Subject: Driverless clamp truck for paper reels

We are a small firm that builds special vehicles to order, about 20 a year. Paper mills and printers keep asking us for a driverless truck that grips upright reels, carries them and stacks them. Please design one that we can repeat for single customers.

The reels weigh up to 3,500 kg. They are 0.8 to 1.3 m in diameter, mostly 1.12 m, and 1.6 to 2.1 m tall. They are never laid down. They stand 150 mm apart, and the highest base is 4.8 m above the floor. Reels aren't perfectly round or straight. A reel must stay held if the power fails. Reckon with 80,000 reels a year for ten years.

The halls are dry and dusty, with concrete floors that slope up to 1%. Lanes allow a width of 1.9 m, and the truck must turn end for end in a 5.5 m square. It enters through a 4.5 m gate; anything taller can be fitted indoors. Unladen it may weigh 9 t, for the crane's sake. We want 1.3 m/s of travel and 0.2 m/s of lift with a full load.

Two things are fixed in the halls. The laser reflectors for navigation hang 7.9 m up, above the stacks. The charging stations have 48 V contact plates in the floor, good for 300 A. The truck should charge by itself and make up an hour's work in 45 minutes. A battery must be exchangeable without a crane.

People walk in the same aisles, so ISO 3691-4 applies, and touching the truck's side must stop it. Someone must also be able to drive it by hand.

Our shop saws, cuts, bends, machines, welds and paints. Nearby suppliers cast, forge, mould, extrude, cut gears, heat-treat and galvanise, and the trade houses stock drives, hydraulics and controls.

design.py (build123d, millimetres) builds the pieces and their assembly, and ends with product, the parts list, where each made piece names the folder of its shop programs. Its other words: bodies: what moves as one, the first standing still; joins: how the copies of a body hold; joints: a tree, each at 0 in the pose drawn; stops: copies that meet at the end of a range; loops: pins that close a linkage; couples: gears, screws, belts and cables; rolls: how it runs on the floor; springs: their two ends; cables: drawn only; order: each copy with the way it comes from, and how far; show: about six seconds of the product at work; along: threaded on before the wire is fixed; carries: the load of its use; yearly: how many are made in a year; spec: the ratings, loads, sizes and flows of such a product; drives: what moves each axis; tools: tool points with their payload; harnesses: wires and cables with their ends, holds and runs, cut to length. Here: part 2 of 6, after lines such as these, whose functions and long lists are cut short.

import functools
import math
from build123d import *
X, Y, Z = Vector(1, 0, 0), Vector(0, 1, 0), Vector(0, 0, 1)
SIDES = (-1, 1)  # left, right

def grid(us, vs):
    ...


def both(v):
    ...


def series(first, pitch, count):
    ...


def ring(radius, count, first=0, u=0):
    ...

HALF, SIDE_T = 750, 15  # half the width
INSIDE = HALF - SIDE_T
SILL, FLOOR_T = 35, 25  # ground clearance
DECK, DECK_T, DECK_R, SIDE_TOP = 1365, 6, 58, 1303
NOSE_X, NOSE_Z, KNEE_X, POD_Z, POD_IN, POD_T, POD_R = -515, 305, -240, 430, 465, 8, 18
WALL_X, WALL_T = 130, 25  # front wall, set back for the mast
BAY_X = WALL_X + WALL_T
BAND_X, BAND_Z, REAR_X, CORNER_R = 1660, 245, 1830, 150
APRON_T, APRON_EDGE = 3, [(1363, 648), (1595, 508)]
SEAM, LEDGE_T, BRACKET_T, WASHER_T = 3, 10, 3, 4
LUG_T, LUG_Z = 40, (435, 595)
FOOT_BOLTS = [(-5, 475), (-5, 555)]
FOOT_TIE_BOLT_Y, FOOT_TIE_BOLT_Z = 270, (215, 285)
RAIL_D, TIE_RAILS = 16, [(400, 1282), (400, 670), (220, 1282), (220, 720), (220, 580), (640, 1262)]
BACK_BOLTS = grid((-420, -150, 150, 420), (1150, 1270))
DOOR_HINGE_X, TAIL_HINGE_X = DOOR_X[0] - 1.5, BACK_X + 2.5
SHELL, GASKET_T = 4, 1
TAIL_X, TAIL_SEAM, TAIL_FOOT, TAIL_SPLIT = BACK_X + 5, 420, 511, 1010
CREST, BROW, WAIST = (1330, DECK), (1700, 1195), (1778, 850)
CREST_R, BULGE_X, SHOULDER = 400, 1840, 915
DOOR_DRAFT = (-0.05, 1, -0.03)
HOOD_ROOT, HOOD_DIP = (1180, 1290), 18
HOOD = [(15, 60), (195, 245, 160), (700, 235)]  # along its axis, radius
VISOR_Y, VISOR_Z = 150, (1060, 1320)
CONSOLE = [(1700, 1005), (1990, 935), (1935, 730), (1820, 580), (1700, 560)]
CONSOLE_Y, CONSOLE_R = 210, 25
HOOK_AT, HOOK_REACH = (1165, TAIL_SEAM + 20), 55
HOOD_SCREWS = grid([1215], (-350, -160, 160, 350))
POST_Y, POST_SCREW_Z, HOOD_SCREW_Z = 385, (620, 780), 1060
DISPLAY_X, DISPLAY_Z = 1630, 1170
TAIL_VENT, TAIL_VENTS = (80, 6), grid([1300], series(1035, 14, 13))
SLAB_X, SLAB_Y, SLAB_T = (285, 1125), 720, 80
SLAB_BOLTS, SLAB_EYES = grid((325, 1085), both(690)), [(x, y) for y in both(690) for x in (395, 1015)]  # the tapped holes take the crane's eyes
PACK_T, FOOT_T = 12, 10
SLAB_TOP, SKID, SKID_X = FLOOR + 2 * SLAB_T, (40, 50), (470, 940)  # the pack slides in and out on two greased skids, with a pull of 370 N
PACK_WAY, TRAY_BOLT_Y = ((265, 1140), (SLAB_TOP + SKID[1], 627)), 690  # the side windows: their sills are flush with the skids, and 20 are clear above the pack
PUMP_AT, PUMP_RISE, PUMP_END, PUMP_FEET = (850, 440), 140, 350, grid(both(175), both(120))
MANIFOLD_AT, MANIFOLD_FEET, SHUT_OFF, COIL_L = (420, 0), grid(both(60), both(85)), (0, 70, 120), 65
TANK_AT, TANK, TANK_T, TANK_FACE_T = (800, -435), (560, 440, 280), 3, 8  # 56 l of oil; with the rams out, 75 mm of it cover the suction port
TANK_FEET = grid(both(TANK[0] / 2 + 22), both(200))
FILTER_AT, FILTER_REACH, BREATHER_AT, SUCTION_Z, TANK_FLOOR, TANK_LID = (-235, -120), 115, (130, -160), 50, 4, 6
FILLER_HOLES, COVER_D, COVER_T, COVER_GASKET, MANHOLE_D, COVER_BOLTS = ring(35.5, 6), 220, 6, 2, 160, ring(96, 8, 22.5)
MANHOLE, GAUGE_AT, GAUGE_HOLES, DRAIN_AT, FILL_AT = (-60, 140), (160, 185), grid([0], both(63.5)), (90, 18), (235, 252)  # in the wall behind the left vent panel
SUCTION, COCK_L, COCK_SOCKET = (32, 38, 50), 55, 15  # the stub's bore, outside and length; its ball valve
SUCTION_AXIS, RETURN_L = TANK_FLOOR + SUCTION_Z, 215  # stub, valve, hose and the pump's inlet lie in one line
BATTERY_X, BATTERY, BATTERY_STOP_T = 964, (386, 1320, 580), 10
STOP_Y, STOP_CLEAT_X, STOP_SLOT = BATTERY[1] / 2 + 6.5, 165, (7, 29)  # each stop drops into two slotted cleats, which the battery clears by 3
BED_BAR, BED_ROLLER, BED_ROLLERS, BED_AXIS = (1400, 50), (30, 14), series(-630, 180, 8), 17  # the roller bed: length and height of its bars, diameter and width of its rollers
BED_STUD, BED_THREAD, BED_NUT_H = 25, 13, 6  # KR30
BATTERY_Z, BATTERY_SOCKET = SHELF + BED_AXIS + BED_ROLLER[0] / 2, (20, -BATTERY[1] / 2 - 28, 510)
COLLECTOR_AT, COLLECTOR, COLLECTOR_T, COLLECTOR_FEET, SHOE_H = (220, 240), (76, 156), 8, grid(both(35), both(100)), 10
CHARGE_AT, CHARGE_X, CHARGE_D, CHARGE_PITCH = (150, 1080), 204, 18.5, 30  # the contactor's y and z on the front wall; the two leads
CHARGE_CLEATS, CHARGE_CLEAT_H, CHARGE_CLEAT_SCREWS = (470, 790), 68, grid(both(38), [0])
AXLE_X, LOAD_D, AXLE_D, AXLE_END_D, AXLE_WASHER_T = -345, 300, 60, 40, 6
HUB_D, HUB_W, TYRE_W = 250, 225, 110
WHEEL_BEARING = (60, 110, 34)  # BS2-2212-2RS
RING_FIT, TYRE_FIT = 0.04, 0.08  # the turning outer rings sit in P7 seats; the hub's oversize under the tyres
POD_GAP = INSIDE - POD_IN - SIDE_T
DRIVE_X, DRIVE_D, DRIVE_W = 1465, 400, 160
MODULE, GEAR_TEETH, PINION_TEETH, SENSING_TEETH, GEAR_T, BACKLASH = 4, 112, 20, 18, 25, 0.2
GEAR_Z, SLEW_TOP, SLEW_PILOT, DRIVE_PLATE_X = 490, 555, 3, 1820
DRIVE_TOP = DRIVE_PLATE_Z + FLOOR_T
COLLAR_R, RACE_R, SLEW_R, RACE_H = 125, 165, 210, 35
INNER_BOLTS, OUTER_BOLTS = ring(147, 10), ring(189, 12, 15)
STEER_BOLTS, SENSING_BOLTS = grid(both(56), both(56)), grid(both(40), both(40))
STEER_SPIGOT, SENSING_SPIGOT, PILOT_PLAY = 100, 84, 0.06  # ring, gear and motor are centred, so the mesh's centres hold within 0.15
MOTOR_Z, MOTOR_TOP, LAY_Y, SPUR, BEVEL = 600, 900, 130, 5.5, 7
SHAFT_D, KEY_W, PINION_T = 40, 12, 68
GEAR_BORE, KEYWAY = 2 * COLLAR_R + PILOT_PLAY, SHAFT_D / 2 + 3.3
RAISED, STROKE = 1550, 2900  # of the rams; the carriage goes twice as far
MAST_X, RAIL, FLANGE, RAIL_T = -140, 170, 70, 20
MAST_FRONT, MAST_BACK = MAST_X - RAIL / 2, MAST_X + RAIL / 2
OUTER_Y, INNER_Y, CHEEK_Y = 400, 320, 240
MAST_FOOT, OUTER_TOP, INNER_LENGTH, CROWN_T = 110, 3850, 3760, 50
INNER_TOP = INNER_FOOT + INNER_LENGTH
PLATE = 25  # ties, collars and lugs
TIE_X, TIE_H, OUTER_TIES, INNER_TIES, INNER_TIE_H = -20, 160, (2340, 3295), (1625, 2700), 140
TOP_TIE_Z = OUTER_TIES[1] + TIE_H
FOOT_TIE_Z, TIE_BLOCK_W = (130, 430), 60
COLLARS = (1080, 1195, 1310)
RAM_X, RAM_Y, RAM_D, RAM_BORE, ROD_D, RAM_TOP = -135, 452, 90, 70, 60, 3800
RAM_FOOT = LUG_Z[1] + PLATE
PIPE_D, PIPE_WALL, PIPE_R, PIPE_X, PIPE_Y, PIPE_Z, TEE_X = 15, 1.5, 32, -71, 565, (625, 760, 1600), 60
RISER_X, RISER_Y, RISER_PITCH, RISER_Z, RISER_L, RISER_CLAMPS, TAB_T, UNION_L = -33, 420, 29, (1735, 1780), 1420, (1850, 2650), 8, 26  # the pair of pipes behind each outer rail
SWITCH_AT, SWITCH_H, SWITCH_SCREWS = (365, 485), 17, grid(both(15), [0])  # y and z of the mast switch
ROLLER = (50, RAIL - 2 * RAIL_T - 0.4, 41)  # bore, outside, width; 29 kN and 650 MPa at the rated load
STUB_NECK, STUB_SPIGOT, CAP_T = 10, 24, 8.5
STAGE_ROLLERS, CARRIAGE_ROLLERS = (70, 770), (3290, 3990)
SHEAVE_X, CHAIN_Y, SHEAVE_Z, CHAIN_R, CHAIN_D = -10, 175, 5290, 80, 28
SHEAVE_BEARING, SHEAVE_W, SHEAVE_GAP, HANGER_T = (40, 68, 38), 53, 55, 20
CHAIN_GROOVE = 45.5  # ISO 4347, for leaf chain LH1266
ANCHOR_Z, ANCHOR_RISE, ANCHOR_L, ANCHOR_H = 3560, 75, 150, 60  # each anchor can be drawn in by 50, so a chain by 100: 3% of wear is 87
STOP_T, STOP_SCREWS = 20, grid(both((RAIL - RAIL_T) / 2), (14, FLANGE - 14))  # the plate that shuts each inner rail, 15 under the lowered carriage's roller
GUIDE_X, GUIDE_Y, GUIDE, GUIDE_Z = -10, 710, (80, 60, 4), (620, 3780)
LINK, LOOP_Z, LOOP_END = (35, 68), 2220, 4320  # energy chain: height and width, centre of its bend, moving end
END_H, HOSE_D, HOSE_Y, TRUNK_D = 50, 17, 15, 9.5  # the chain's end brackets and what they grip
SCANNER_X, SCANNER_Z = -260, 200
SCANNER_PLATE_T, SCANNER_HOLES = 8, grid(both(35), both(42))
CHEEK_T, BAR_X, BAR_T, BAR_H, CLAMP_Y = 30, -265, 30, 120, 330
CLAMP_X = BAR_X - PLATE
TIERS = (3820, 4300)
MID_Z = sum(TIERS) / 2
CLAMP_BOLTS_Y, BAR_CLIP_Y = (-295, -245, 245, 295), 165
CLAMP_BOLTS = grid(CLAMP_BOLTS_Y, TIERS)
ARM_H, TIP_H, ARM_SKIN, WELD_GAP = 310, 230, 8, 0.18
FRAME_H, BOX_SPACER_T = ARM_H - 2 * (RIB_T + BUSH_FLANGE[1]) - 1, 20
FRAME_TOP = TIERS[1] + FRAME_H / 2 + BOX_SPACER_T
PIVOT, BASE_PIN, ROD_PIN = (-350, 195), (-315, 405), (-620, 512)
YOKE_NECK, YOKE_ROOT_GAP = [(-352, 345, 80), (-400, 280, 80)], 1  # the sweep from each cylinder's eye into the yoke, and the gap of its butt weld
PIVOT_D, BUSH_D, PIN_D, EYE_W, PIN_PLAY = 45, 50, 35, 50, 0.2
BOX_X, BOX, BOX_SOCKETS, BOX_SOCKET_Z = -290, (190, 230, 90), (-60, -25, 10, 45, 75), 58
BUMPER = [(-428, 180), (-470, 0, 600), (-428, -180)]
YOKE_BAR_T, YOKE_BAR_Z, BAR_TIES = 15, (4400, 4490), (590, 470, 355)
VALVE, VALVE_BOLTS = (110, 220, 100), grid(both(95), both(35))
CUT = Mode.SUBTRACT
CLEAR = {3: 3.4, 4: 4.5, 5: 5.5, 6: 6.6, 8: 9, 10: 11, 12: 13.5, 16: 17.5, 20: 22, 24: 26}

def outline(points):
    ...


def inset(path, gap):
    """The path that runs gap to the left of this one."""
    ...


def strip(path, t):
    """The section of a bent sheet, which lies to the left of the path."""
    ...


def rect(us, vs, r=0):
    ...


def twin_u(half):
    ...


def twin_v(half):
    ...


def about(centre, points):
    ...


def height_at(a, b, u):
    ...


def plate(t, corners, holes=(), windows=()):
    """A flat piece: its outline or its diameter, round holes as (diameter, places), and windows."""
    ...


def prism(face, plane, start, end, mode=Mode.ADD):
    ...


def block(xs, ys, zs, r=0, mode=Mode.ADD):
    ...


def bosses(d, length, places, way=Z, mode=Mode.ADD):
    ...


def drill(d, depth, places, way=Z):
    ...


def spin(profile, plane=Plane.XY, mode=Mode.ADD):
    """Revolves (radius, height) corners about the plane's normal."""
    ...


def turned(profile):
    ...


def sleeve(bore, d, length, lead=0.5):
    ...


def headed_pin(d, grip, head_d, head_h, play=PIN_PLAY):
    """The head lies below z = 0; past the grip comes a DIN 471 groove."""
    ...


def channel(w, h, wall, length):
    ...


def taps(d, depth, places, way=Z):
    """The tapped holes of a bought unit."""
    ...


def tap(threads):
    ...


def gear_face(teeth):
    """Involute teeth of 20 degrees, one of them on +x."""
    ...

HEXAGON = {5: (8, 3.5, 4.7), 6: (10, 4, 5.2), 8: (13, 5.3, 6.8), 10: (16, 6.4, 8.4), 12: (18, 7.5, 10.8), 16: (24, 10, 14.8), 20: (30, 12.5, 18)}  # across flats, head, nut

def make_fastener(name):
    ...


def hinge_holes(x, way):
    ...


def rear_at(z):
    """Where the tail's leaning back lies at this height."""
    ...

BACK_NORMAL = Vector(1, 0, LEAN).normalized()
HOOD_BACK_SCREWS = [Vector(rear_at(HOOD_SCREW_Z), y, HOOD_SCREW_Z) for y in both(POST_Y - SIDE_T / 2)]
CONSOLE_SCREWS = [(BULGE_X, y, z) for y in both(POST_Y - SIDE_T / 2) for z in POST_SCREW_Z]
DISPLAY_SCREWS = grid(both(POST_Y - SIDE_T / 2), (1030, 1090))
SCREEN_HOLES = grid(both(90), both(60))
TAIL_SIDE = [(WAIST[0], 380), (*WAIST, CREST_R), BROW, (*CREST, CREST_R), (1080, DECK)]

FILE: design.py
HOOD_AXIS = Plane(origin=(HOOD_ROOT[0], 0, HOOD_ROOT[1]), x_dir=(-math.sin(math.radians(HOOD_DIP)), 0, -math.cos(math.radians(HOOD_DIP))),
                  z_dir=(math.cos(math.radians(HOOD_DIP)), 0, -math.sin(math.radians(HOOD_DIP))))
HOOD_SLOPE = (HOOD_AXIS.z_dir * (HOOD[1][0] - HOOD[0][0]) - HOOD_AXIS.x_dir * (HOOD[1][1] - HOOD[0][1])).normalized()
AERIAL = Plane(origin=HOOD_AXIS.from_local_coords((-HOOD[0][1], 0, HOOD[0][0])) + HOOD_SLOPE * 140, x_dir=HOOD_SLOPE, z_dir=HOOD_SLOPE.cross(Y))
DESK_SLOPE = Vector(CONSOLE[1][0] - CONSOLE[0][0], 0, CONSOLE[1][1] - CONSOLE[0][1]).normalized()
JOYSTICK, DESK_STOP, DESK_KEY = (Plane(origin=(x, y, height_at(*CONSOLE[:2], x)), x_dir=DESK_SLOPE, z_dir=DESK_SLOPE.cross(Y)) for x, y in ((1915, -100), (1890, 0), (1890, 100)))


def round_near(piece, point, radius):
    """Rounds the edge nearest the point, and those that run on from it."""
    fillet(min(piece.edges(), key=lambda edge: edge.distance_to(point)), radius)


def tail_door_form(wall):
    side, start = inset(TAIL_SIDE, wall), TAIL_SEAM - 40
    draft = Vector(DOOR_DRAFT)

    def drawn_out(corners, end):
        face = (Plane.XZ * outline([p[:2] for p in corners])).moved(Pos(Y * TAIL_SEAM + draft * (start - TAIL_SEAM)))
        extrude(face, amount=(end - start) * draft.length, dir=draft.normalized())

    with BuildPart() as bulge:
        drawn_out(rect((1400, BULGE_X - wall), (400, SHOULDER - wall)), HALF - SEAM - wall)
        round_near(bulge, (BULGE_X, HALF, 650), CORNER_R - wall)
        round_near(bulge, (1550, HALF, SHOULDER), DECK_R - wall)
    with BuildPart() as form:
        drawn_out(side + [(side[-1][0], side[0][1])], HALF - wall)
        round_near(form, (CREST[0], 550, CREST[1]), CREST_R - wall)
        round_near(form, (WAIST[0], 550, WAIST[1]), CREST_R - wall)
        round_near(form, (WAIST[0], HALF, 600), CORNER_R - wall)
        round_near(form, (1150, HALF, DECK), DECK_R - wall)
        add(bulge.part)
        round_near(form, (WAIST[0] - 18, 500, SHOULDER - 3), 8 + wall)
    return form.part


TAIL_NOTCH = [(TAIL_X - 20, TAIL_FOOT - 20), (TAIL_X - 20, APRON_EDGE[0][1] + SEAM), (APRON_EDGE[0][0], APRON_EDGE[0][1] + SEAM, 10), (APRON_EDGE[1][0], TAIL_FOOT), (APRON_EDGE[1][0], TAIL_FOOT - 20)]
DOOR_TOP = Vector(0, -DOOR_DRAFT[2], 1).normalized()
KEEPER = Plane(origin=(HOOK_AT[0] + HOOK_REACH, HOOK_AT[1], DECK + (HOOK_AT[1] - TAIL_SEAM) * DOOR_DRAFT[2]), x_dir=X, z_dir=DOOR_TOP)


def tail_openings():
    return [outline(TAIL_NOTCH), *(outline(rect((x - TAIL_VENT[0] / 2, x + TAIL_VENT[0] / 2), (z, z + TAIL_VENT[1]), TAIL_VENT[1] / 2)) for x, z in TAIL_VENTS)]


@functools.cache
def make_right_tail_door():
    with BuildPart() as door:
        add(tail_door_form(0))
        add(tail_door_form(SHELL), mode=CUT)
        block((TAIL_X, 2000), (TAIL_SEAM, 800), (TAIL_FOOT, 1400), mode=Mode.INTERSECT)
        with BuildSketch(Plane.XZ.offset(-HALF)):
            add(tail_openings())
            with Locations(*hinge_holes(TAIL_HINGE_X, 1)):
                Circle(CLEAR[5] / 2)
        extrude(amount=SHELL, mode=CUT)
        drill(CLEAR[5], 2 * SHELL, [KEEPER.origin + DOOR_TOP], -DOOR_TOP)
    return door.part


def make_left_tail_door():
    return mirror(make_right_tail_door(), Plane.XZ)


def hood_form(wall):
    top = inset([(1900, height_at(CREST, BROW, 1900)), *TAIL_SIDE[-2:]], wall)
    bulge = inset([(r, s, *rest) for s, r, *rest in HOOD], wall)
    with BuildPart() as form:
        prism(outline(top + [(top[-1][0], 700), (top[0][0], 700)]), Plane.XZ, *both(TAIL_SEAM + 80))
        spin([(0, bulge[0][1]), *bulge, (0, bulge[-1][1])], HOOD_AXIS)
        split(bisect_by=Plane(origin=Vector(BROW[0], 0, BROW[1]) - BACK_NORMAL * wall, z_dir=BACK_NORMAL), keep=Keep.BOTTOM)
        round_near(form, (1550, 225, height_at(CREST, BROW, 1550)), 30 + wall)
        round_near(form, (BROW[0], 380, BROW[1]), DECK_R - wall)
    return form.part


VISOR = twin_u([(VISOR_Y, VISOR_Z[0], 20), (VISOR_Y, VISOR_Z[1], VISOR_Y - 5)])
BACK_PLANE = Plane(origin=(rear_at(0), 0, 0), x_dir=Y, z_dir=BACK_NORMAL)


def make_hood():
    with BuildPart() as hood:
        add(hood_form(0))
        add(hood_form(SHELL), mode=CUT)
        block((TAIL_X, 2000), both(TAIL_SEAM - SEAM), (TAIL_SPLIT + 1, 1600), mode=Mode.INTERSECT)
        prism(outline(VISOR), BACK_PLANE, -2 * SHELL, 1, CUT)
        drill(CLEAR[6], SHELL, [(x, y, DECK) for x, y in HOOD_SCREWS], -Z)
        drill(CLEAR[6], SHELL, HOOD_BACK_SCREWS, -BACK_NORMAL)
        drill(16.5, 3 * SHELL, [AERIAL.origin + AERIAL.z_dir], -AERIAL.z_dir)
    return hood.part


def console_form(wall):
    side = inset([(BULGE_X, 420), (BULGE_X, SHOULDER - 5, DECK_R), (rear_at(SHOULDER), SHOULDER, 8), (rear_at(1100), 1100)], wall)
    with BuildPart() as desk:
        prism(outline(inset(CONSOLE[::-1], wall)), Plane.XZ, *both(CONSOLE_Y + 10))
        prism(outline(twin_v([(1690, CONSOLE_Y - wall), (2000, CONSOLE_Y - 30 - wall)])), Plane.XY, 500, 1100, Mode.INTERSECT)
        fillet([e for e in desk.edges() if e.center().X > 1720], CONSOLE_R - wall)
    with BuildPart() as form:
        prism(outline(side + [(1680, side[-1][1]), (1680, side[0][1])]), Plane.XZ, *both(TAIL_SEAM + 80))
        add(desk.part)
        round_near(form, (BULGE_X, CONSOLE_Y - 15, 750), 6 + wall)
    return form.part


def make_console():
    with BuildPart() as console:
        add(console_form(0))
        add(console_form(SHELL), mode=CUT)
        block((1725, 2100), both(TAIL_SEAM - SEAM), (TAIL_FOOT, TAIL_SPLIT - 1), mode=Mode.INTERSECT)
        drill(CLEAR[6], SHELL, CONSOLE_SCREWS, -X)
        drill(22.5, SHELL, [p.origin for p in (JOYSTICK, DESK_STOP, DESK_KEY)], -JOYSTICK.z_dir)
    return console.part


def make_tail_hook():
    a, b = HOOK_REACH - 6, HOOK_REACH + 4.5
    return plate(BRACKET_T, [(-11, -11, 10), (b + 9, -11, 10), (b + 9, 11, 3), (b, 11), (b, -5, 4), (a, -5, 4), (a, 11), (-11, 11, 10)], [(CLEAR[6], [(0, 0)])])


def make_display_plate():
    return plate(BRACKET_T, twin_u([(POST_Y, 1010), (POST_Y, 1120), (205, 1120, 10), (205, 1350, 200)]), [(CLEAR[6], DISPLAY_SCREWS), (CLEAR[4], about((0, DISPLAY_Z), SCREEN_HOLES))],
                 [rect(both(70), (DISPLAY_Z - 45, DISPLAY_Z + 5), 10)])


# ---- Load wheels
def make_load_axle():
    r, end = AXLE_D / 2, AXLE_END_D / 2
    length = HALF - POD_IN
    with BuildPart() as axle:
        spin([(0, 1), (end - 1, 1), (end, 2), (end, SIDE_T), (r - 1, SIDE_T), (r - 0.01, SIDE_T + 1), (r - 0.01, length - 1), (r - 1, length), (0, length)])
        drill(16, 41, [(0, 0, 0)])
    return axle.part


def make_axle_washer():
    return plate(AXLE_WASHER_T, 54, [(CLEAR[16], [(0, 0)])])


def make_load_hub():
    seat, deep, r = (WHEEL_BEARING[1] - RING_FIT) / 2, WHEEL_BEARING[2], (HUB_D + TYRE_FIT) / 2
    return turned(twin_v([(seat - 6, HUB_W / 2 - deep), (seat, HUB_W / 2 - deep), (seat, HUB_W / 2 - 1), (seat + 1, HUB_W / 2), (r - 2, HUB_W / 2), (r, HUB_W / 2 - 2),
                          (r, HUB_W / 2 - TYRE_W), (HUB_D / 2 + 2, HUB_W / 2 - TYRE_W)]))  # both tyres are pressed up to the middle rib


def make_load_tyre():
    return turned([(HUB_D / 2, 0), (LOAD_D / 2, 3, 6), (LOAD_D / 2, TYRE_W - 3, 6), (HUB_D / 2, TYRE_W)])


def make_wheel_spacer():
    return sleeve(AXLE_D + 0.3, 74, (POD_GAP - HUB_W) / 2 - 0.2)


def race(size, outer):
    bore, d, w = size
    mid = bore / 2 + min((d - bore) / 4, 12) + 0.05 * outer
    rim = d / 2 if outer else bore / 2
    lead = -1 if outer else 1
    return turned([(rim, 1), (rim + lead, 0), (mid, 0), (mid, w / 4 - 0.05 * outer), (mid + 3, w / 4 - 0.05 * outer), (mid + 3, 3 * w / 4 + 0.05 * outer), (mid, 3 * w / 4 + 0.05 * outer), (mid, w), (rim + lead, w), (rim, w - 1)])


def make_wheel_bearing_inner():
    return race(WHEEL_BEARING, False)


def make_wheel_bearing_outer():
    return race(WHEEL_BEARING, True)


# ---- Drive unit, about the steering axis; the gears inside the bought gearbox are drawn to their pitch surfaces
WHEEL_PLANE = Plane(origin=(0, 0, DRIVE_D / 2), x_dir=X, z_dir=Y)
WHEEL_BOLTS = ring(50, 5, 90)
CASE_TAPS = taps(10, 22, [(x, y, GEAR_Z) for x, y in INNER_BOLTS], -Z)
HUB_TAPS = taps(16, 22, [WHEEL_PLANE.from_local_coords((u, v, 30)) for u, v in WHEEL_BOLTS], Y)
SLEW_TAPS = taps(12, 28, [(x, y, SLEW_TOP) for x, y in OUTER_BOLTS], -Z)
TERMINAL_X, PHASE_Y, PHASE_D, CLEAT_Z, CLEAT_T, CLEAT_SCREWS = -108, (-36, 0, 36), 11.6, 905, 28, grid(both(18), [0])
MOTOR_POSTS = [(TERMINAL_X - 8, y, 790) for y in PHASE_Y]
MOTOR_TAPS = taps(8, 18, MOTOR_POSTS, X) + taps(6, 16, [(TERMINAL_X, y, CLEAT_Z) for y, _ in CLEAT_SCREWS], X)
BRAKE_H, LEAD_X, LEAD_TIE, LEAD_FEET = 55, 36, (14, 190), grid([62], both(18))  # the bracket that holds the brake's and encoder's leads
BRAKE_TAPS = taps(6, 14, [(x, y, BRAKE_H) for x, y in LEAD_FEET], -Z)
SHAFT_END, STEER_TOP, SENSING_TOP = GEAR_Z - 3, DRIVE_TOP + 350, DRIVE_TOP + 75
STEER_TAPS = taps(10, 24, [(0, 0, SHAFT_END + 1)])
INPUT_R = LAY_Y / (1 + SPUR)


def make_gear_case():
    with BuildPart() as case:
        spin([(0, 56), (62, 56), (62, 92), (125, 92, 10), (125, 195, 25), (0, 195)], WHEEL_PLANE)
        block(both(75), (92, 185), (DRIVE_D / 2, 415), 20)
        bosses(244, 55, [(0, LAY_Y, 410)])
        spin([(0, 410), (110, 410), (RACE_R - 3, 462), (RACE_R - 3, GEAR_Z), (COLLAR_R, GEAR_Z), (COLLAR_R, MOTOR_Z), (0, MOTOR_Z)])
        spin([(0, 56), (40.05, 56), (40.05, 104), (112, 104), (112, 170), (25.05, 170), (25.05, 186), (0, 186)], WHEEL_PLANE, CUT)
        spin([(0, 290), (20.05, 290), (20.05, 421.9), (113, 421.9), (113, 452.1), (0, 452.1)], Plane(origin=(0, LAY_Y, 0)), CUT)
        spin([(0, 421.9), (25.05, 421.9), (25.05, 500), (90, 520), (90, MOTOR_Z), (0, MOTOR_Z)], mode=CUT)
        tap(CASE_TAPS)
    return case.part


def make_output_shaft():
    with BuildPart() as shaft:
        spin([(0, 12), (30, 12), (30, 30), (70, 30), (70, 55.9), (40, 55.9), (40, 143), (90, 143), (105, 145.2), (105, 169.9), (25, 169.9), (25, 185), (0, 185)], WHEEL_PLANE)
        tap(HUB_TAPS)
    return shaft.part


def make_lay_shaft():
    wheel = LAY_Y - INPUT_R - 0.1
    return turned([(0, 291), (12.8, 291), (14.9, 305), (14.9, 314), (20, 314), (20, 422), (wheel, 422), (wheel, 452), (0, 452)])


def make_drive_rim():
    with BuildPart() as rim:
        spin([(30.05, 10), (135, 10, 10), (140, -DRIVE_W / 2), (160, -DRIVE_W / 2), (160, DRIVE_W / 2), (140, DRIVE_W / 2), (135, 30, 10), (30.05, 30)], WHEEL_PLANE)
        drill(CLEAR[16], 20, [WHEEL_PLANE.from_local_coords((u, v, 10)) for u, v in WHEEL_BOLTS], Y)
    return rim.part


def make_drive_tyre():
    with BuildPart() as tyre:
        spin(twin_v([(160, DRIVE_W / 2), (DRIVE_D / 2, DRIVE_W / 2 - 4, 10)]), WHEEL_PLANE)
    return tyre.part


def make_traction_stator():
    with BuildPart() as stator:
        spin([(22, MOTOR_Z - 5), (89.9, MOTOR_Z - 5), (89.9, MOTOR_Z), (COLLAR_R, MOTOR_Z), (COLLAR_R, MOTOR_Z + 15), (100, MOTOR_Z + 15), (100, MOTOR_TOP, 8), (15.05, MOTOR_TOP),
              (15.05, MOTOR_TOP - 30), (60.5, MOTOR_TOP - 30), (60.5, MOTOR_Z + 35), (17.55, MOTOR_Z + 35), (17.55, MOTOR_Z)])
        block((TERMINAL_X, -84), both(56), (765, CLEAT_Z + 15), 5)
        bosses(20, 12, MOTOR_POSTS, X)
        tap(MOTOR_TAPS)
    return stator.part


def make_traction_rotor():
    return turned([(0, 423), (INPUT_R, 423), (INPUT_R, 455), (17.5, 455), (17.5, MOTOR_Z + 35.1), (60, MOTOR_Z + 35.1), (60, MOTOR_TOP - 30.1), (15, MOTOR_TOP - 30.1), (15, MOTOR_TOP + 8),
                   (60, MOTOR_TOP + 8), (60, MOTOR_TOP + 16), (6, MOTOR_TOP + 16), (6, MOTOR_TOP + 75), (0, MOTOR_TOP + 75)])


def make_traction_brake():
    with BuildPart() as brake:
        spin([(64, 0), (80, 0), (80, BRAKE_H, 4), (8, BRAKE_H), (8, 16.3), (64, 16.3)])
        tap(BRAKE_TAPS)
    return brake.part


def make_phase_cleat():  # its two halves as one block
    with BuildPart() as cleat:
        block(both(50), both(12), (0, CLEAT_T), 3)
        for y, _ in CLEAT_SCREWS:  # insulating walls between the lugs
            block((y - 1.5, y + 1.5), (12, 135), (0, CLEAT_T))
        drill(PHASE_D, 24, [(y, -12, CLEAT_T / 2) for y in PHASE_Y], Y)
        drill(CLEAR[6], CLEAT_T, CLEAT_SCREWS)
    return cleat.part


def make_lead_bracket():
    y, z = LEAD_TIE
    with BuildPart() as bracket:
        prism(strip([(LEAD_X, z + 12), (LEAD_X, 0, 2 * BRACKET_T), (73, 0)], BRACKET_T), Plane.XZ, -32, 32)
        drill(CLEAR[6], BRACKET_T, LEAD_FEET)
        drill(CLEAR[5], BRACKET_T, [(LEAD_X, v, z) for v in map(sum, grid(both(y), both(8)))], X)
    return bracket.part


def make_traction_encoder():
    return turned([(6.1, 0), (32, 0), (32, 35, 3), (0, 35), (0, 22), (6.1, 22)])


def make_slewing_inner_ring():
    z = GEAR_Z + GEAR_T
    with BuildPart() as inner:
        spin([(GEAR_BORE / 2, z), (RACE_R - 1, z), (RACE_R - 1, z + 12), (RACE_R + 7, z + 20), (RACE_R - 1, z + 28), (RACE_R - 1, z + RACE_H), (GEAR_BORE / 2, z + RACE_H)])
        drill(CLEAR[10], RACE_H, [(x, y, z) for x, y in INNER_BOLTS])
    return inner.part


def make_slewing_outer_ring():
    z, bore = GEAR_Z + GEAR_T, RACE_R - 0.9
    with BuildPart() as outer:
        spin([(bore, SLEW_TOP - RACE_H), (SLEW_R, SLEW_TOP - RACE_H), (SLEW_R, SLEW_TOP - 0.5), (SLEW_R - 0.5, SLEW_TOP), (bore, SLEW_TOP), (bore, z + 28), (bore + 8, z + 20), (bore, z + 12)])
        tap(SLEW_TAPS)
    return outer.part


def make_steering_gear():
    with BuildPart() as gear:
        prism(gear_face(GEAR_TEETH), Plane.XY, 0, GEAR_T)
        drill(GEAR_BORE, GEAR_T, [(0, 0)])
        drill(CLEAR[10], GEAR_T, INNER_BOLTS)
    return gear.part


def make_steering_pinion():
    with BuildPart() as pinion:
        prism(gear_face(PINION_TEETH), Plane.XY, 0, PINION_T)
        drill(SHAFT_D, PINION_T, [(0, 0)])
        block((0, KEYWAY), both(KEY_W / 2), (0, PINION_T), mode=CUT)  # DIN 6885 keyway 12 x 8
    return pinion.part


def make_pinion_washer():
    return plate(WASHER_T, 54, [(CLEAR[10], [(0, 0)])])


def make_steering_motor():
    with BuildPart() as motor:
        block(both(70), both(70), (DRIVE_TOP, DRIVE_TOP + 12), 8)
        bosses(STEER_SPIGOT - PILOT_PLAY, 18, [(0, 0, DRIVE_TOP)], -Z)
        bosses(135, 150, [(0, 0, DRIVE_TOP)])
        block(both(55), both(55), (DRIVE_TOP + 150, STEER_TOP), 12)
        drill(50.1, 60, [(0, 0, DRIVE_TOP - 18)])
        drill(100.1, 30.2, [(0, 0, DRIVE_TOP + 29.9)])
        drill(CLEAR[10], 12, [(x, y, DRIVE_TOP) for x, y in STEER_BOLTS])
    return motor.part


def make_steering_shaft():
    r, shoulder = SHAFT_D / 2 - 0.005, SHAFT_END + PINION_T
    with BuildPart() as shaft:
        spin([(0, SHAFT_END + 1), (r - 1, SHAFT_END + 1), (r, SHAFT_END + 2), (r, shoulder), (25, shoulder), (25, DRIVE_TOP + 30), (50, DRIVE_TOP + 30), (50, DRIVE_TOP + 60), (0, DRIVE_TOP + 60)])
        block((SHAFT_D / 2 - 5, SHAFT_D / 2 + 3), both(KEY_W / 2 - 0.01), (SHAFT_END + 3, shoulder - 2))  # 75 MPa on its flank at the rated torque
        tap(STEER_TAPS)
    return shaft.part


def make_steering_encoder():
    with BuildPart() as encoder:
        block(both(49), both(49), (DRIVE_TOP, DRIVE_TOP + 6), 8)
        bosses(SENSING_SPIGOT - PILOT_PLAY, 10, [(0, 0, DRIVE_TOP)], -Z)
        spin([(0, 525), (20, 525), (20, DRIVE_TOP), (29, DRIVE_TOP), (29, SENSING_TOP, 3), (0, SENSING_TOP)])
        drill(12.1, 60, [(0, 0, 525)])
        drill(40.1, 10.2, [(0, 0, DRIVE_TOP + 7.9)])
        drill(CLEAR[6], 6, [(x, y, DRIVE_TOP) for x, y in SENSING_BOLTS])
    return encoder.part


def make_encoder_pinion():
    with BuildPart() as pinion:
        prism(gear_face(SENSING_TEETH), Plane.XY, GEAR_Z + 7, GEAR_Z + 19)
        spin([(0, GEAR_Z + 7), (6, GEAR_Z + 7), (6, DRIVE_TOP + 8), (20, DRIVE_TOP + 8), (20, DRIVE_TOP + 18), (0, DRIVE_TOP + 18)])
    return pinion.part


# ---- Power pack and battery
PUMP_POSTS = [(-150, y, PUMP_RISE + 60) for y in (5, 60, 115)]
PUMP_TAPS = taps(8, 18, PUMP_POSTS, X)
FILTER_HOLES = [(0, -45), (0, 45)]


def make_pack_skid():
    with BuildPart() as skid:
        block(both(SKID[0] / 2), both(INSIDE), (0, SKID[1]))
        drill(12, 30, [(0, y, SKID[1]) for y in both(TRAY_BOLT_Y)], -Z)
    return skid.part


def make_pack_tray():
    """Each end has a slot to pull it by, and two holes for the crane's shackles."""
    feet = about(PUMP_AT, PUMP_FEET) + about(MANIFOLD_AT, MANIFOLD_FEET) + about(TANK_AT, TANK_FEET)
    grips = [rect([sum(SLAB_X) / 2 + u for u in both(60)], (y - 15, y + 15), 14) for y in both(TRAY_BOLT_Y)]
    return plate(PACK_T, rect(SLAB_X, both(SLAB_Y), 20), [(24, SLAB_BOLTS), (CLEAR[12], grid(SKID_X, both(TRAY_BOLT_Y))), (10, feet)], grips)


def make_pump_motor():
    with BuildPart() as motor:
        spin(twin_v([(0, 210), (120, 210, 20)]), Plane(origin=(0, 0, PUMP_RISE), z_dir=Y))
        block(both(195), both(145), (0, FOOT_T), 10)
        block(both(80), both(130), (FOOT_T, 60))
        block((-140, -60), (-20, 140), (PUMP_RISE + 30, PUMP_RISE + 90), 5)
        bosses(20, 12, PUMP_POSTS, X)
        drill(CLEAR[10], FOOT_T, PUMP_FEET)
        tap(PUMP_TAPS)
    return motor.part


def make_gear_pump():
    with BuildPart() as pump:
        prism(outline(rect(both(55), (PUMP_RISE - 90, PUMP_RISE + 55), 35)), Plane.XZ, 225, PUMP_END)
        bosses(58, 90, [(0, -PUMP_END, SUCTION_AXIS)], Y)  # the inlet's flanged elbow
        bosses(170, 15, [(0, -210, PUMP_RISE)], -Y)
    return pump.part


def make_manifold():
    with BuildPart() as manifold:
        block(both(75), both(100), (0, FOOT_T), 5)
        block(both(75), both(70), (FOOT_T, 150))
        bosses(38, COIL_L, [(x, y, 150) for x, y in grid(both(45), both(42))])
        bosses(38, COIL_L, [SHUT_OFF], Y)
        drill(CLEAR[10], FOOT_T, MANIFOLD_FEET)
    return manifold.part


def make_tank_floor():
    return plate(TANK_FLOOR, rect(both(TANK[0] / 2 + 40), both(TANK[1] / 2 + 8), 8), [(CLEAR[10], TANK_FEET)])


def make_tank_wall():
    return plate(TANK_FACE_T, rect(both(TANK[0] / 2 + 5), (0, TANK[2])), [(MANHOLE_D, [MANHOLE]), (6, about(MANHOLE, COVER_BOLTS)), (10, about(GAUGE_AT, GAUGE_HOLES)), (16, [DRAIN_AT]), (22, [FILL_AT])])


def make_tank_port_wall():
    a, b = TANK[0] / 2, TANK[1] / 2
    with BuildPart() as wall:
        prism(strip(twin_u([(a, TANK_FACE_T - b), (a, b, 3 * TANK_T)]), TANK_T), Plane.XY, 0, TANK[2])
        drill(SUCTION[0], TANK_T, [(PUMP_AT[0] - TANK_AT[0], b, SUCTION_Z)], -Y)
    return wall.part


def make_tank_cover():
    return plate(COVER_T, COVER_D, [(CLEAR[6], COVER_BOLTS)])


def make_tank_gasket():
    return plate(COVER_GASKET, COVER_D, [(CLEAR[6], COVER_BOLTS), (MANHOLE_D, [(0, 0)])])


def make_level_gauge():
    with BuildPart() as gauge:
        block(both(18), both(82), (0, 18), 16)
        drill(10.2, 18, GAUGE_HOLES)
    return gauge.part


def make_gauge_bolt():
    with BuildPart() as bolt:
        add(make_fastener("ISO4017 M10x30"))
        drill(4, 24, [(0, 0, -30)])
    return bolt.part


def make_drain_cock():
    with BuildPart() as cock:
        spin([(0, -10), (8, -10), (8, 0), (12, 0), (12, 34), (6.5, 34), (6.5, 55), (0, 55)])
        block(both(4), (0, 28), (10, 26))
    return cock.part


def make_fill_coupling():  # the oil is pumped in from a filter cart, up to the gauge's mark
    with BuildPart() as coupling:
        spin([(0, -12), (11, -12), (11, 0), (12, 0), (12, 30), (10, 32), (10, 35), (12, 37), (12, 50, 1), (0, 50)])
        with BuildSketch():
            RegularPolygon(15, 6, major_radius=False)
        extrude(amount=18)
    return coupling.part


def make_return_tube():  # it ends under the lowest oil level
    return sleeve(*SUCTION[:2], RETURN_L, 0)


def make_suction_stub():
    return sleeve(*SUCTION, 0)


def make_suction_valve():  # ISO 8434-1 socket for 38 mm tube
    with BuildPart() as valve:
        bosses(58, COCK_SOCKET + COCK_L, [(0, 0, -COCK_SOCKET)])
        bosses(20, 42, [(0, 0, COCK_L / 2)], -Y)
        drill(SUCTION[1], COCK_SOCKET, [(0, 0, 0)], -Z)
    return valve.part


def make_tank_lid():
    return plate(TANK_LID, rect(both(TANK[0] / 2 + 5), both(TANK[1] / 2 + 5), 10), [(32, [FILTER_AT]), (6, about(FILTER_AT, FILTER_HOLES)), (52, [BREATHER_AT]), (5, about(BREATHER_AT, FILLER_HOLES))])


def make_return_filter():
    """Its head stands on the lid, with a short spigot over the return tube."""
    with BuildPart() as unit:
        bosses(30, TANK_LID, [(0, 0, 0)], -Z)
        block(both(24), both(56), (0, 10), 12)
        block((-FILTER_REACH, 22), both(24), (0, 35), 10)
        bosses(96, 35, [(-FILTER_REACH, 0, 0)])
        drill(CLEAR[6], 10, FILTER_HOLES)
    return unit.part


def make_filter_can():  # it hangs beside the tank and unscrews downward
    return turned([(0, -145), (48, -145, 12), (48, 0), (0, 0)])


def make_breather():
    with BuildPart() as filler:
        spin([(0, -TANK_LID), (24, -TANK_LID), (24, 0), (41.5, 0), (41.5, 3), (24, 3), (24, 14), (29, 14), (29, 35, 6), (0, 35)])
        drill(CLEAR[5], 3, FILLER_HOLES)
    return filler.part


def make_battery_tray():
    a, b, h = BATTERY[0] / 2, BATTERY[1] / 2, BATTERY[2]
    with BuildPart() as tray:
        block(both(a), both(b), (0, h), 8)
        block(both(a - 6), both(b - 6), (8, h), mode=CUT)
        drill(30, 2 * b, [(x, -b, h - 35) for x in both(140)], Y)
        x, y, z = BATTERY_SOCKET
        block((x, x + 95), (y - 24, -b), (z - 42, z + 42))  # the socket, just behind the left door
    return tray.part


def make_battery_cells():
    a, b, h = BATTERY[0] / 2 - 6, BATTERY[1] / 2 - 6, BATTERY[2] - 60
    rows = series(-b + b / 12, b / 6, 12)
    with BuildPart() as cells:
        block(both(a), both(b), (8, h))
        with BuildSketch(Plane.XY.offset(h)):
            with Locations(*grid(both(a / 2), rows)):
                Circle(17)
            with Locations(*[(x + 50 * (-1) ** k, y + b / 12) for x in both(a / 2) for k, y in enumerate(rows[:-1])]):
                Rectangle(24, b / 6 + 24)
        extrude(amount=20)
    return cells.part


def make_battery_guide():
    """The rollers stand on its +x face; its mitred ends lead the battery in."""
    length, high = BED_BAR
    with BuildPart() as guide:
        add(plate(high, twin_v([(-SIDE_T, length / 2), (0, length / 2 - SIDE_T)])))
        drill(12, SIDE_T, [(0, y, BED_AXIS) for y in BED_ROLLERS], -X)
    return guide.part


def make_bed_roller_stud():
    w = BED_ROLLER[1]
    with BuildPart() as roller:
        spin([(0, -BED_STUD), (6, -BED_STUD), (6, 0), (11, 0), (11, 0.9), (8, 0.9), (8, w + 1.1), (11, w + 1.1), (11, w + 2), (0, w + 2)])
        with BuildSketch(Plane.XY.offset(w + 2)):
            RegularPolygon(3, 6, major_radius=False)
        extrude(amount=-6, mode=CUT)
    return roller.part


def make_bed_roller():
    return sleeve(16.1, *BED_ROLLER)


def make_bed_roller_nut():
    with BuildPart() as nut:
        with BuildSketch():
            RegularPolygon(HEXAGON[12][0] / 2, 6, major_radius=False)
            Circle(6, mode=CUT)
        extrude(amount=BED_NUT_H)
    return nut.part


def make_stop_cleat():
    (floor, top), slot = STOP_SLOT, BATTERY_STOP_T / 2 + 0.25
    return plate(LEDGE_T, twin_u([(20, 0), (20, 12), (slot + 12, top), (slot + 2, top), (slot, top - 3), (slot, floor)]))


def make_battery_stop():
    """It is lifted out by its hand slot; its ears lie between the guides."""
    return plate(BATTERY_STOP_T, twin_u([(BATTERY[0] / 2, 0, 3), (BATTERY[0] / 2, 45, 6), (150, 45, 6), (150, 105, 15)]), windows=[rect(both(55), (58, 85), 10)])


COLLECTOR_POSTS = [Plane(origin=(CHARGE_X - COLLECTOR_AT[0], s * 30, 45), x_dir=X, z_dir=Y * s) for s in SIDES]
COLLECTOR_TAPS = [thread for post in COLLECTOR_POSTS for thread in taps(8, 20, [post.origin], -post.z_dir)]

def make_charge_collector():  # its two sprung shoes are drawn at rest, as part of the housing
    a, b = (size / 2 for size in COLLECTOR)
    with BuildPart() as collector:
        block(both(a + 12), both(b + 35), (0, COLLECTOR_T), 8)
        block(both(a), both(b), (-FLOOR_T, 0), 12)
        for y in both(b / 2):
            prism(outline(twin_u([(a - 8, -FLOOR_T), (a - 18, -FLOOR_T - SHOE_H)])), Plane.XZ, y - 22, y + 22)
        block((-a, 6), both(22), (COLLECTOR_T, 70), 4)
        for post in COLLECTOR_POSTS:
            bosses(20, 10, [post.origin], -post.z_dir)
        drill(CLEAR[8], COLLECTOR_T, COLLECTOR_FEET)
        tap(COLLECTOR_TAPS)
    return collector.part


def make_charge_cleat():  # its two halves and its riser as one block
    with BuildPart() as cleat:
        block(both(48), both(15), (0, CHARGE_CLEAT_H), 6)
        drill(CHARGE_D, 30, [(u, -15, CHARGE_X - BAY_X) for u in both(CHARGE_PITCH / 2)], Y)
        drill(CLEAR[6], CHARGE_CLEAT_H, CHARGE_CLEAT_SCREWS)
    return cleat.part


# ---- Outer mast
BACK_PLATE_X = WALL_X - PLATE
RAM = (RAM_X, RAM_Y)
FIXED_LEG, MOVING_LEG = GUIDE_X - GUIDE[2] - LINK[0] / 2 - 0.5, CLAMP_X + YOKE_BAR_T + LINK[0] / 2 + 0.5
FIXED_END, LOOP_R = GUIDE_Z[1] - END_H, (FIXED_LEG - MOVING_LEG) / 2
END_HOLES = grid(both(29), (END_H / 2,))
TEE_BOLTS = grid(both(20), (1490,))
FOOT_TIE_BOLTS = grid(both(FOOT_TIE_BOLT_Y), FOOT_TIE_BOLT_Z)
TWIN_H = 28  # of the twin pipe clamps
LIFT_HOSE_D, HOSE_CLAMP_Z, HOSE_CLAMP_H, HOSE_CLAMP_SCREWS = 24, 1090, 62, grid(both(20), [0])
ENCODER_FEET = grid((52, 80), both(55))


def make_outer_rail():
    return channel(RAIL, FLANGE, RAIL_T, OUTER_TOP - MAST_FOOT)


def make_outer_tie():
    return plate(PLATE, rect(both(OUTER_Y), (0, TIE_H)))


def make_tie_block():
    return plate(TIE_H, rect((MAST_BACK, TIE_X), both(TIE_BLOCK_W / 2)))


def make_foot_tie():
    low, high = FOOT_TIE_Z
    return plate(PLATE, twin_u([(OUTER_Y, high), (OUTER_Y, low), (300, low), (170, 300, 40)]), [(CLEAR[20], FOOT_TIE_BOLTS)])


def make_top_tie():
    edge = twin_v([(TIE_X, OUTER_Y), (MAST_FRONT + 5, OUTER_Y), (MAST_FRONT + 5, 525, 40), (-10, 525, 20), (130, 300, 20)])
    return plate(PLATE, edge, [(RAM_D + 1, twin_v([RAM])), (CLEAR[20], twin_v([(SHEAVE_X + CHAIN_R, CHAIN_Y)]))])


def make_mast_collar():
    slot = [(PIPE_X + 13, 590), (PIPE_X + 13, PIPE_Y - 14, 10), (PIPE_X - 13, PIPE_Y - 14, 10), (PIPE_X - 13, 590)]
    return plate(PLATE, [(BACK_PLATE_X, 340), (BACK_PLATE_X, 510), (0, 590, 20), *slot, (-150, 590, 30), (-245, 490, 30), (-245, OUTER_Y), (MAST_BACK, OUTER_Y), (MAST_BACK, 340)], [(RAM_D + 4, [RAM])])


def make_mast_back_plate():
    return plate(PLATE, twin_u([(520, COLLARS[0] - 20), (520, DECK, 10), (380, 1520, 10)]), [(CLEAR[20], BACK_BOLTS), (CLEAR[8], TEE_BOLTS), (6, about((0, HOSE_CLAMP_Z), HOSE_CLAMP_SCREWS))])


def make_mast_foot():
    return plate(PLATE, rect((MAST_FRONT + 10, 45), LUG_Z, 6), [(CLEAR[20], FOOT_BOLTS)])


def make_ram_seat():
    return plate(PLATE, [(RAM_X - 65, OUTER_Y), (RAM_X + 65, OUTER_Y), (RAM_X + 65, 510, 40), (RAM_X - 65, 510, 40)], [(CLEAR[16], [RAM])])


def make_seat_gusset():
    return plate(SIDE_T, [(0, 0), (70, 0), (70, -20), (15, -140), (0, -140)])


def make_chain_guide():
    with BuildPart() as guide:
        add(channel(*GUIDE, GUIDE_Z[1] - GUIDE_Z[0]))
        drill(CLEAR[5], GUIDE[2], [(u, 0, FIXED_END + v - GUIDE_Z[0]) for u, v in END_HOLES], Y)
    return guide.part


def make_guide_stay():
    end = GUIDE_Y - GUIDE[0] / 2
    return plate(SIDE_T, [(-50, 420), (40, 420), (40, 470), (GUIDE_X, end - 30), (GUIDE_X, end), (-50, end)])


STAY_Z = (COLLARS[2] + PLATE, TOP_TIE_Z + PLATE)
GUIDE_RAIL_L = STAY_Z[1] - STAY_Z[0] - SIDE_T


def make_guide_rail():
    return plate(GUIDE_RAIL_L, RAIL_D)


def make_scanner_arm():
    top = SCANNER_Z + SCANNER_PLATE_T
    return plate(LEDGE_T, [(TIE_X, 305), (TIE_X, 365), (SCANNER_X - 50, top + 25, 10), (SCANNER_X - 50, top), (SCANNER_X + 50, top)])


def make_scanner_plate():
    return plate(SCANNER_PLATE_T, rect(both(55), both(55), 8), [(CLEAR[5], SCANNER_HOLES)])


BARREL_TAPS = taps(16, 30, [(0, 0, 0)])
ROD_TAPS = taps(16, 35, [(0, 0, 0)], -Z)
PISTON_H, RAM_BASE = 60, 150  # the port lies under the piston at the bottom of its stroke


def make_ram_barrel():
    length = RAM_TOP - RAM_FOOT
    gland = RAM_BASE + PISTON_H + STROKE
    with BuildPart() as barrel:
        spin([(0, 0), (RAM_D / 2, 0, 2), (RAM_D / 2, length, 3), (ROD_D / 2 + 0.05, length), (ROD_D / 2 + 0.05, gland), (RAM_BORE / 2, gland), (RAM_BORE / 2, RAM_BASE), (0, RAM_BASE)])
        drill(PIPE_D, 8, [(0, RAM_D / 2, PIPE_Z[1] - RAM_FOOT)], -Y)  # ISO 8434-1 port for 15 mm tube
        drill(12, RAM_D / 2, [(0, RAM_D / 2, PIPE_Z[1] - RAM_FOOT)], -Y)
        drill(30, 25, [(0, 0, RAM_BASE)], -Z)
        tap(BARREL_TAPS)
    return barrel.part


def make_ram_rod():
    foot = RAM_FOOT + RAM_BASE + RAISED - INNER_TOP
    with BuildPart() as rod:
        spin([(0, foot), (RAM_BORE / 2 - 0.1, foot), (RAM_BORE / 2 - 0.1, foot + PISTON_H), (ROD_D / 2, foot + PISTON_H), (ROD_D / 2, 0), (0, 0)])
        tap(ROD_TAPS)
    return rod.part


def pipe_points(side):
    low, port, high = PIPE_Z
    return [Vector(x, side * y, z) for x, y, z in [(RAM_X, RAM_Y + RAM_D / 2 - 8, port), (RAM_X, PIPE_Y, port), (RAM_X, PIPE_Y, low), (PIPE_X, PIPE_Y, low), (PIPE_X, PIPE_Y, high), (TEE_X, PIPE_Y, high), (TEE_X, 20, high)]]


def feed_pipe(side):
    points = pipe_points(side)
    with BuildPart() as pipe:
        with BuildLine():
            here = points[0]
            for a, b, c in zip(points, points[1:], points[2:]):
                way, on = (b - a).normalized(), (c - b).normalized()
                if (b - way * PIPE_R - here).length > 1e-6:
                    Line(here, b - way * PIPE_R)
                here = b + on * PIPE_R
                TangentArc(b - way * PIPE_R, here, tangent=way)
            Line(here, points[-1])
        with BuildSketch(Plane(origin=points[0], z_dir=Y)):
            Circle(PIPE_D / 2)
            Circle(PIPE_D / 2 - PIPE_WALL, mode=CUT)
        sweep()
    return pipe.part


def make_left_feed_pipe():
    return feed_pipe(-1)


def make_right_feed_pipe():
    return feed_pipe(1)


TEE_TAPS = taps(8, 20, [(BACK_PLATE_X, y, z) for y, z in TEE_BOLTS], -X)


def make_lowering_valve():
    with BuildPart() as valve:
        block((TEE_X - 25, BACK_PLATE_X), both(32), (1470, PIPE_Z[2] + 25), 3)
        for s in SIDES:
            drill(PIPE_D, 12, [(TEE_X, s * 32, PIPE_Z[2])], Y * -s)
        drill(12, 64, [(TEE_X, -32, PIPE_Z[2])], Y)
        tap(TEE_TAPS)
    return valve.part


def make_hose_clamp():  # its two halves and its riser as one block
    with BuildPart() as clamp:
        block(both(29), both(15), (0, HOSE_CLAMP_H), 6)
        drill(LIFT_HOSE_D, 30, [(0, -15, BACK_PLATE_X - TEE_X)], Y)
        drill(CLEAR[6], HOSE_CLAMP_H, HOSE_CLAMP_SCREWS)
    return clamp.part


def make_riser_pipe():
    return sleeve(PIPE_D - 2 * PIPE_WALL, PIPE_D, RISER_L, 0)


def riser_fitting(length):  # ISO 8434-1, for 15 mm tube
    with BuildPart() as fitting:
        with BuildSketch(Plane.XY.offset(-12)):
            RegularPolygon(13.5, 6, major_radius=False)
        extrude(amount=28)
        bosses(22, length, [(0, 0, 0)])
        drill(PIPE_D, 12, [(0, 0, 0)], -Z)
    return fitting.part


def make_riser_cap():
    return riser_fitting(18)


def make_riser_union():  # without its bore
    return riser_fitting(UNION_L)


def make_riser_tab():
    return plate(TAB_T, rect((OUTER_Y - 25 - RISER_Y, 27), both(15)), [(8, [(0, 0)])])


def make_riser_clamp():  # its two halves and its cover as one block
    with BuildPart() as clamp:
        block(both(26.5), both(15), (0, TWIN_H), 3)
        drill(PIPE_D, 30, [(u, -15, TWIN_H / 2) for u in both(RISER_PITCH / 2)], Y)
        drill(CLEAR[8], TWIN_H, [(0, 0)])
    return clamp.part


def make_switch_pad():
    return plate(LEDGE_T, rect(both(28), both(18), 3), [(5, SWITCH_SCREWS)])


def make_mast_switch():
    """Its head looks at the inner rail, which covers it while the load is at travelling height."""
    with BuildPart() as switch:
        block((-35, 75), both(13), (0, SWITCH_H), 3)
        block((47, 75), both(13), (4 - LEDGE_T, 0), 3)
        drill(CLEAR[5], SWITCH_H, SWITCH_SCREWS)
    return switch.part


def make_chain_anchor():
    with BuildPart() as anchor:
        bosses(20, ANCHOR_L, [(0, 0, 0)], -Z)
        block(both(16), both(28), (0, ANCHOR_H), 3)
    return anchor.part


END_TAPS = taps(5, 14, [(LINK[0] / 2 + 0.5, u, v) for u, v in END_HOLES], -X)


def make_chain_end():
    with BuildPart() as end:
        block(both(LINK[0] / 2 + 0.5), both(LINK[1] / 2), (0, END_H), 2)
        drill(HOSE_D, END_H, grid([0], both(HOSE_Y)))
        drill(TRUNK_D, END_H, [(0, 0)])
        tap(END_TAPS)
    return end.part


# ---- Inner mast and carriage
def make_inner_rail():
    with BuildPart() as rail:
        add(channel(RAIL, FLANGE, RAIL_T, INNER_LENGTH))
        drill(STUB_SPIGOT, RAIL_T, [(0, 0, z) for z in STAGE_ROLLERS], Y)
        drill(10, 28, STOP_SCREWS)
    return rail.part


def make_carriage_stop():
    return plate(STOP_T, rect(both(RAIL / 2), (0, FLANGE), 4), [(CLEAR[10], STOP_SCREWS)])


def make_inner_tie():
    return plate(PLATE, rect(both(INNER_Y - 10), (0, INNER_TIE_H)))


def make_inner_foot_tie():
    return plate(PLATE, twin_u([(INNER_Y - 10, 510), (INNER_Y - 10, 200), (250, 200), (150, 350, 30)]))


def make_crown():
    gap = INNER_Y - FLANGE - 3
    return plate(CROWN_T, twin_v([(MAST_BACK, gap, 10), (MAST_FRONT, gap), (MAST_FRONT, 400, 30), (-185, 515, 20), (-10, 515, 20), (110, 250, 40)]), [(CLEAR[16], twin_v([RAM]))])


def make_sheave_hanger():
    drop = INNER_TOP - SHEAVE_Z
    return plate(HANGER_T, [(-45, drop), (-45, -95, 20), (40, -95, 20), (105, 20, 30), (105, drop)], [(SHEAVE_BEARING[0] + 0.3, [(0, 0)])])


def make_sheave():
    bore, w, root, seat = (SHEAVE_BEARING[1] - RING_FIT) / 2, SHEAVE_W / 2, CHAIN_R - CHAIN_D / 2, -SHEAVE_BEARING[2] / 2
    return turned([(bore - 2, -w), (bore - 2, seat), (bore, seat), (bore, w - 1), (bore + 1, w), *twin_v([(root + 9, w), (root + 9, CHAIN_GROOVE / 2), (root, CHAIN_GROOVE / 2)])])


def make_sheave_spacer():
    return sleeve(SHEAVE_BEARING[0] + 0.3, 50, (SHEAVE_GAP - SHEAVE_BEARING[2]) / 2 - 0.3)


def make_sheave_pin():
    return headed_pin(SHEAVE_BEARING[0], SHEAVE_GAP + 2 * HANGER_T, 48, 6, 0.02)


def make_sheave_bearing_inner():
    return race(SHEAVE_BEARING, False)


def make_sheave_bearing_outer():
    return race(SHEAVE_BEARING, True)


def make_roller_stub():
    spigot, seat, end = STUB_SPIGOT / 2 - 0.1, ROLLER[0] / 2 + 0.005, STUB_NECK + ROLLER[2] - 0.2
    with BuildPart() as stub:
        spin([(0, -15), (spigot - 1, -15), (spigot, -14), (spigot, 0), (34, 0), (34, STUB_NECK), (seat, STUB_NECK), (seat, end - 1), (seat - 1, end), (0, end)])
        drill(10, 26, [(0, 0, end)], -Z)
    return stub.part


def make_thrust_cap():
    return turned([(CLEAR[10] / 2, 0), (34, 0), (34, CAP_T - 1), (33, CAP_T), (11.7, CAP_T), (CLEAR[10] / 2, CAP_T - 6.2)])


def make_roller_inner():
    return race(ROLLER, False)


def make_roller_outer():
    return race(ROLLER, True)


def make_carriage_cheek():
    front, top = BAR_X + BAR_T, TIERS[1] + BAR_H / 2
    return plate(CHEEK_T, [(front, CARRIAGE_ROLLERS[0] - 80, 50), (-68, CARRIAGE_ROLLERS[0] - 80, 50), (-68, CARRIAGE_ROLLERS[1] + 80, 30), (front + 60, top), (front, top)],
                 [(STUB_SPIGOT, grid([MAST_X], CARRIAGE_ROLLERS))])


def make_carriage_bar():
    return plate(BAR_T, rect(both(CLAMP_Y), both(BAR_H / 2), 10), [(20, grid(CLAMP_BOLTS_Y, [0])), (5, grid(both(BAR_CLIP_Y), [0]))])


def make_anchor_bar():
    return plate(BAR_T, rect((-170, -64), both(CHEEK_Y - CHEEK_T)), [(CLEAR[20], twin_v([(SHEAVE_X - CHAIN_R, CHAIN_Y)]))])


# ---- Clamp frame
BOX_FEET = grid((-115,), both(80))
ANGLE_HOLES = [(-23, -23), (23, 23)]
SENSOR_SHELF_T, SENSOR_SHELF_SCREWS = 12, both(25)
SHELF_HOLES = [(y + v, MID_Z) for y, v in grid(both(PIVOT[1]), SENSOR_SHELF_SCREWS)]
HOSE_WAY = rect((-385, -312), both(135), 15)


def make_clamp_plate():
    return plate(PLATE, rect(both(CLAMP_Y), (TIERS[0] - ARM_H / 2, FRAME_TOP), 10), [(CLEAR[20], CLAMP_BOLTS), (8, about((0, MID_Z), VALVE_BOLTS)), (CLEAR[6], SHELF_HOLES)],
                 [rect(both(72), (MID_Z - 30, MID_Z + 30), 12), *[rect((y - 35, y + 35), (z - 22, z + 22), 15) for y, z in grid(both(170), (MID_Z - 45, MID_Z + 45))]])


def make_frame_plate():
    x, y = PIVOT
    return plate(PLATE, [(CLAMP_X, y + 75), (x - 50, y + 55, 45), *inset(BUMPER, ARM_SKIN + WELD_GAP), (x - 50, -y - 55, 45), (CLAMP_X, -y - 75)],
                 [(BUSH_D, twin_v([PIVOT])), (6, about((BOX_X, 0), BOX_FEET))], [HOSE_WAY])


def make_cylinder_yoke():  # without the bevels of its butt welds
    """Its eyes reach round the clamp plate's edges, where they are welded right through; the toes are ground, and the back flush."""
    x, y = BASE_PIN
    notch = CLAMP_Y + YOKE_ROOT_GAP
    edge = twin_v([(CLAMP_X, notch), (BAR_X, notch), (BAR_X, y + 38, 48), (x - 36, y + 38, 36), *YOKE_NECK])
    return plate(PLATE, edge, [(PIN_D, twin_v([BASE_PIN])), (PIVOT_D + 3, twin_v([PIVOT]))])


def make_clamp_bumper():
    with BuildPart() as bumper:
        prism(strip(BUMPER, ARM_SKIN), Plane.XY, *both(FRAME_H / 2 - 8))
    return bumper.part
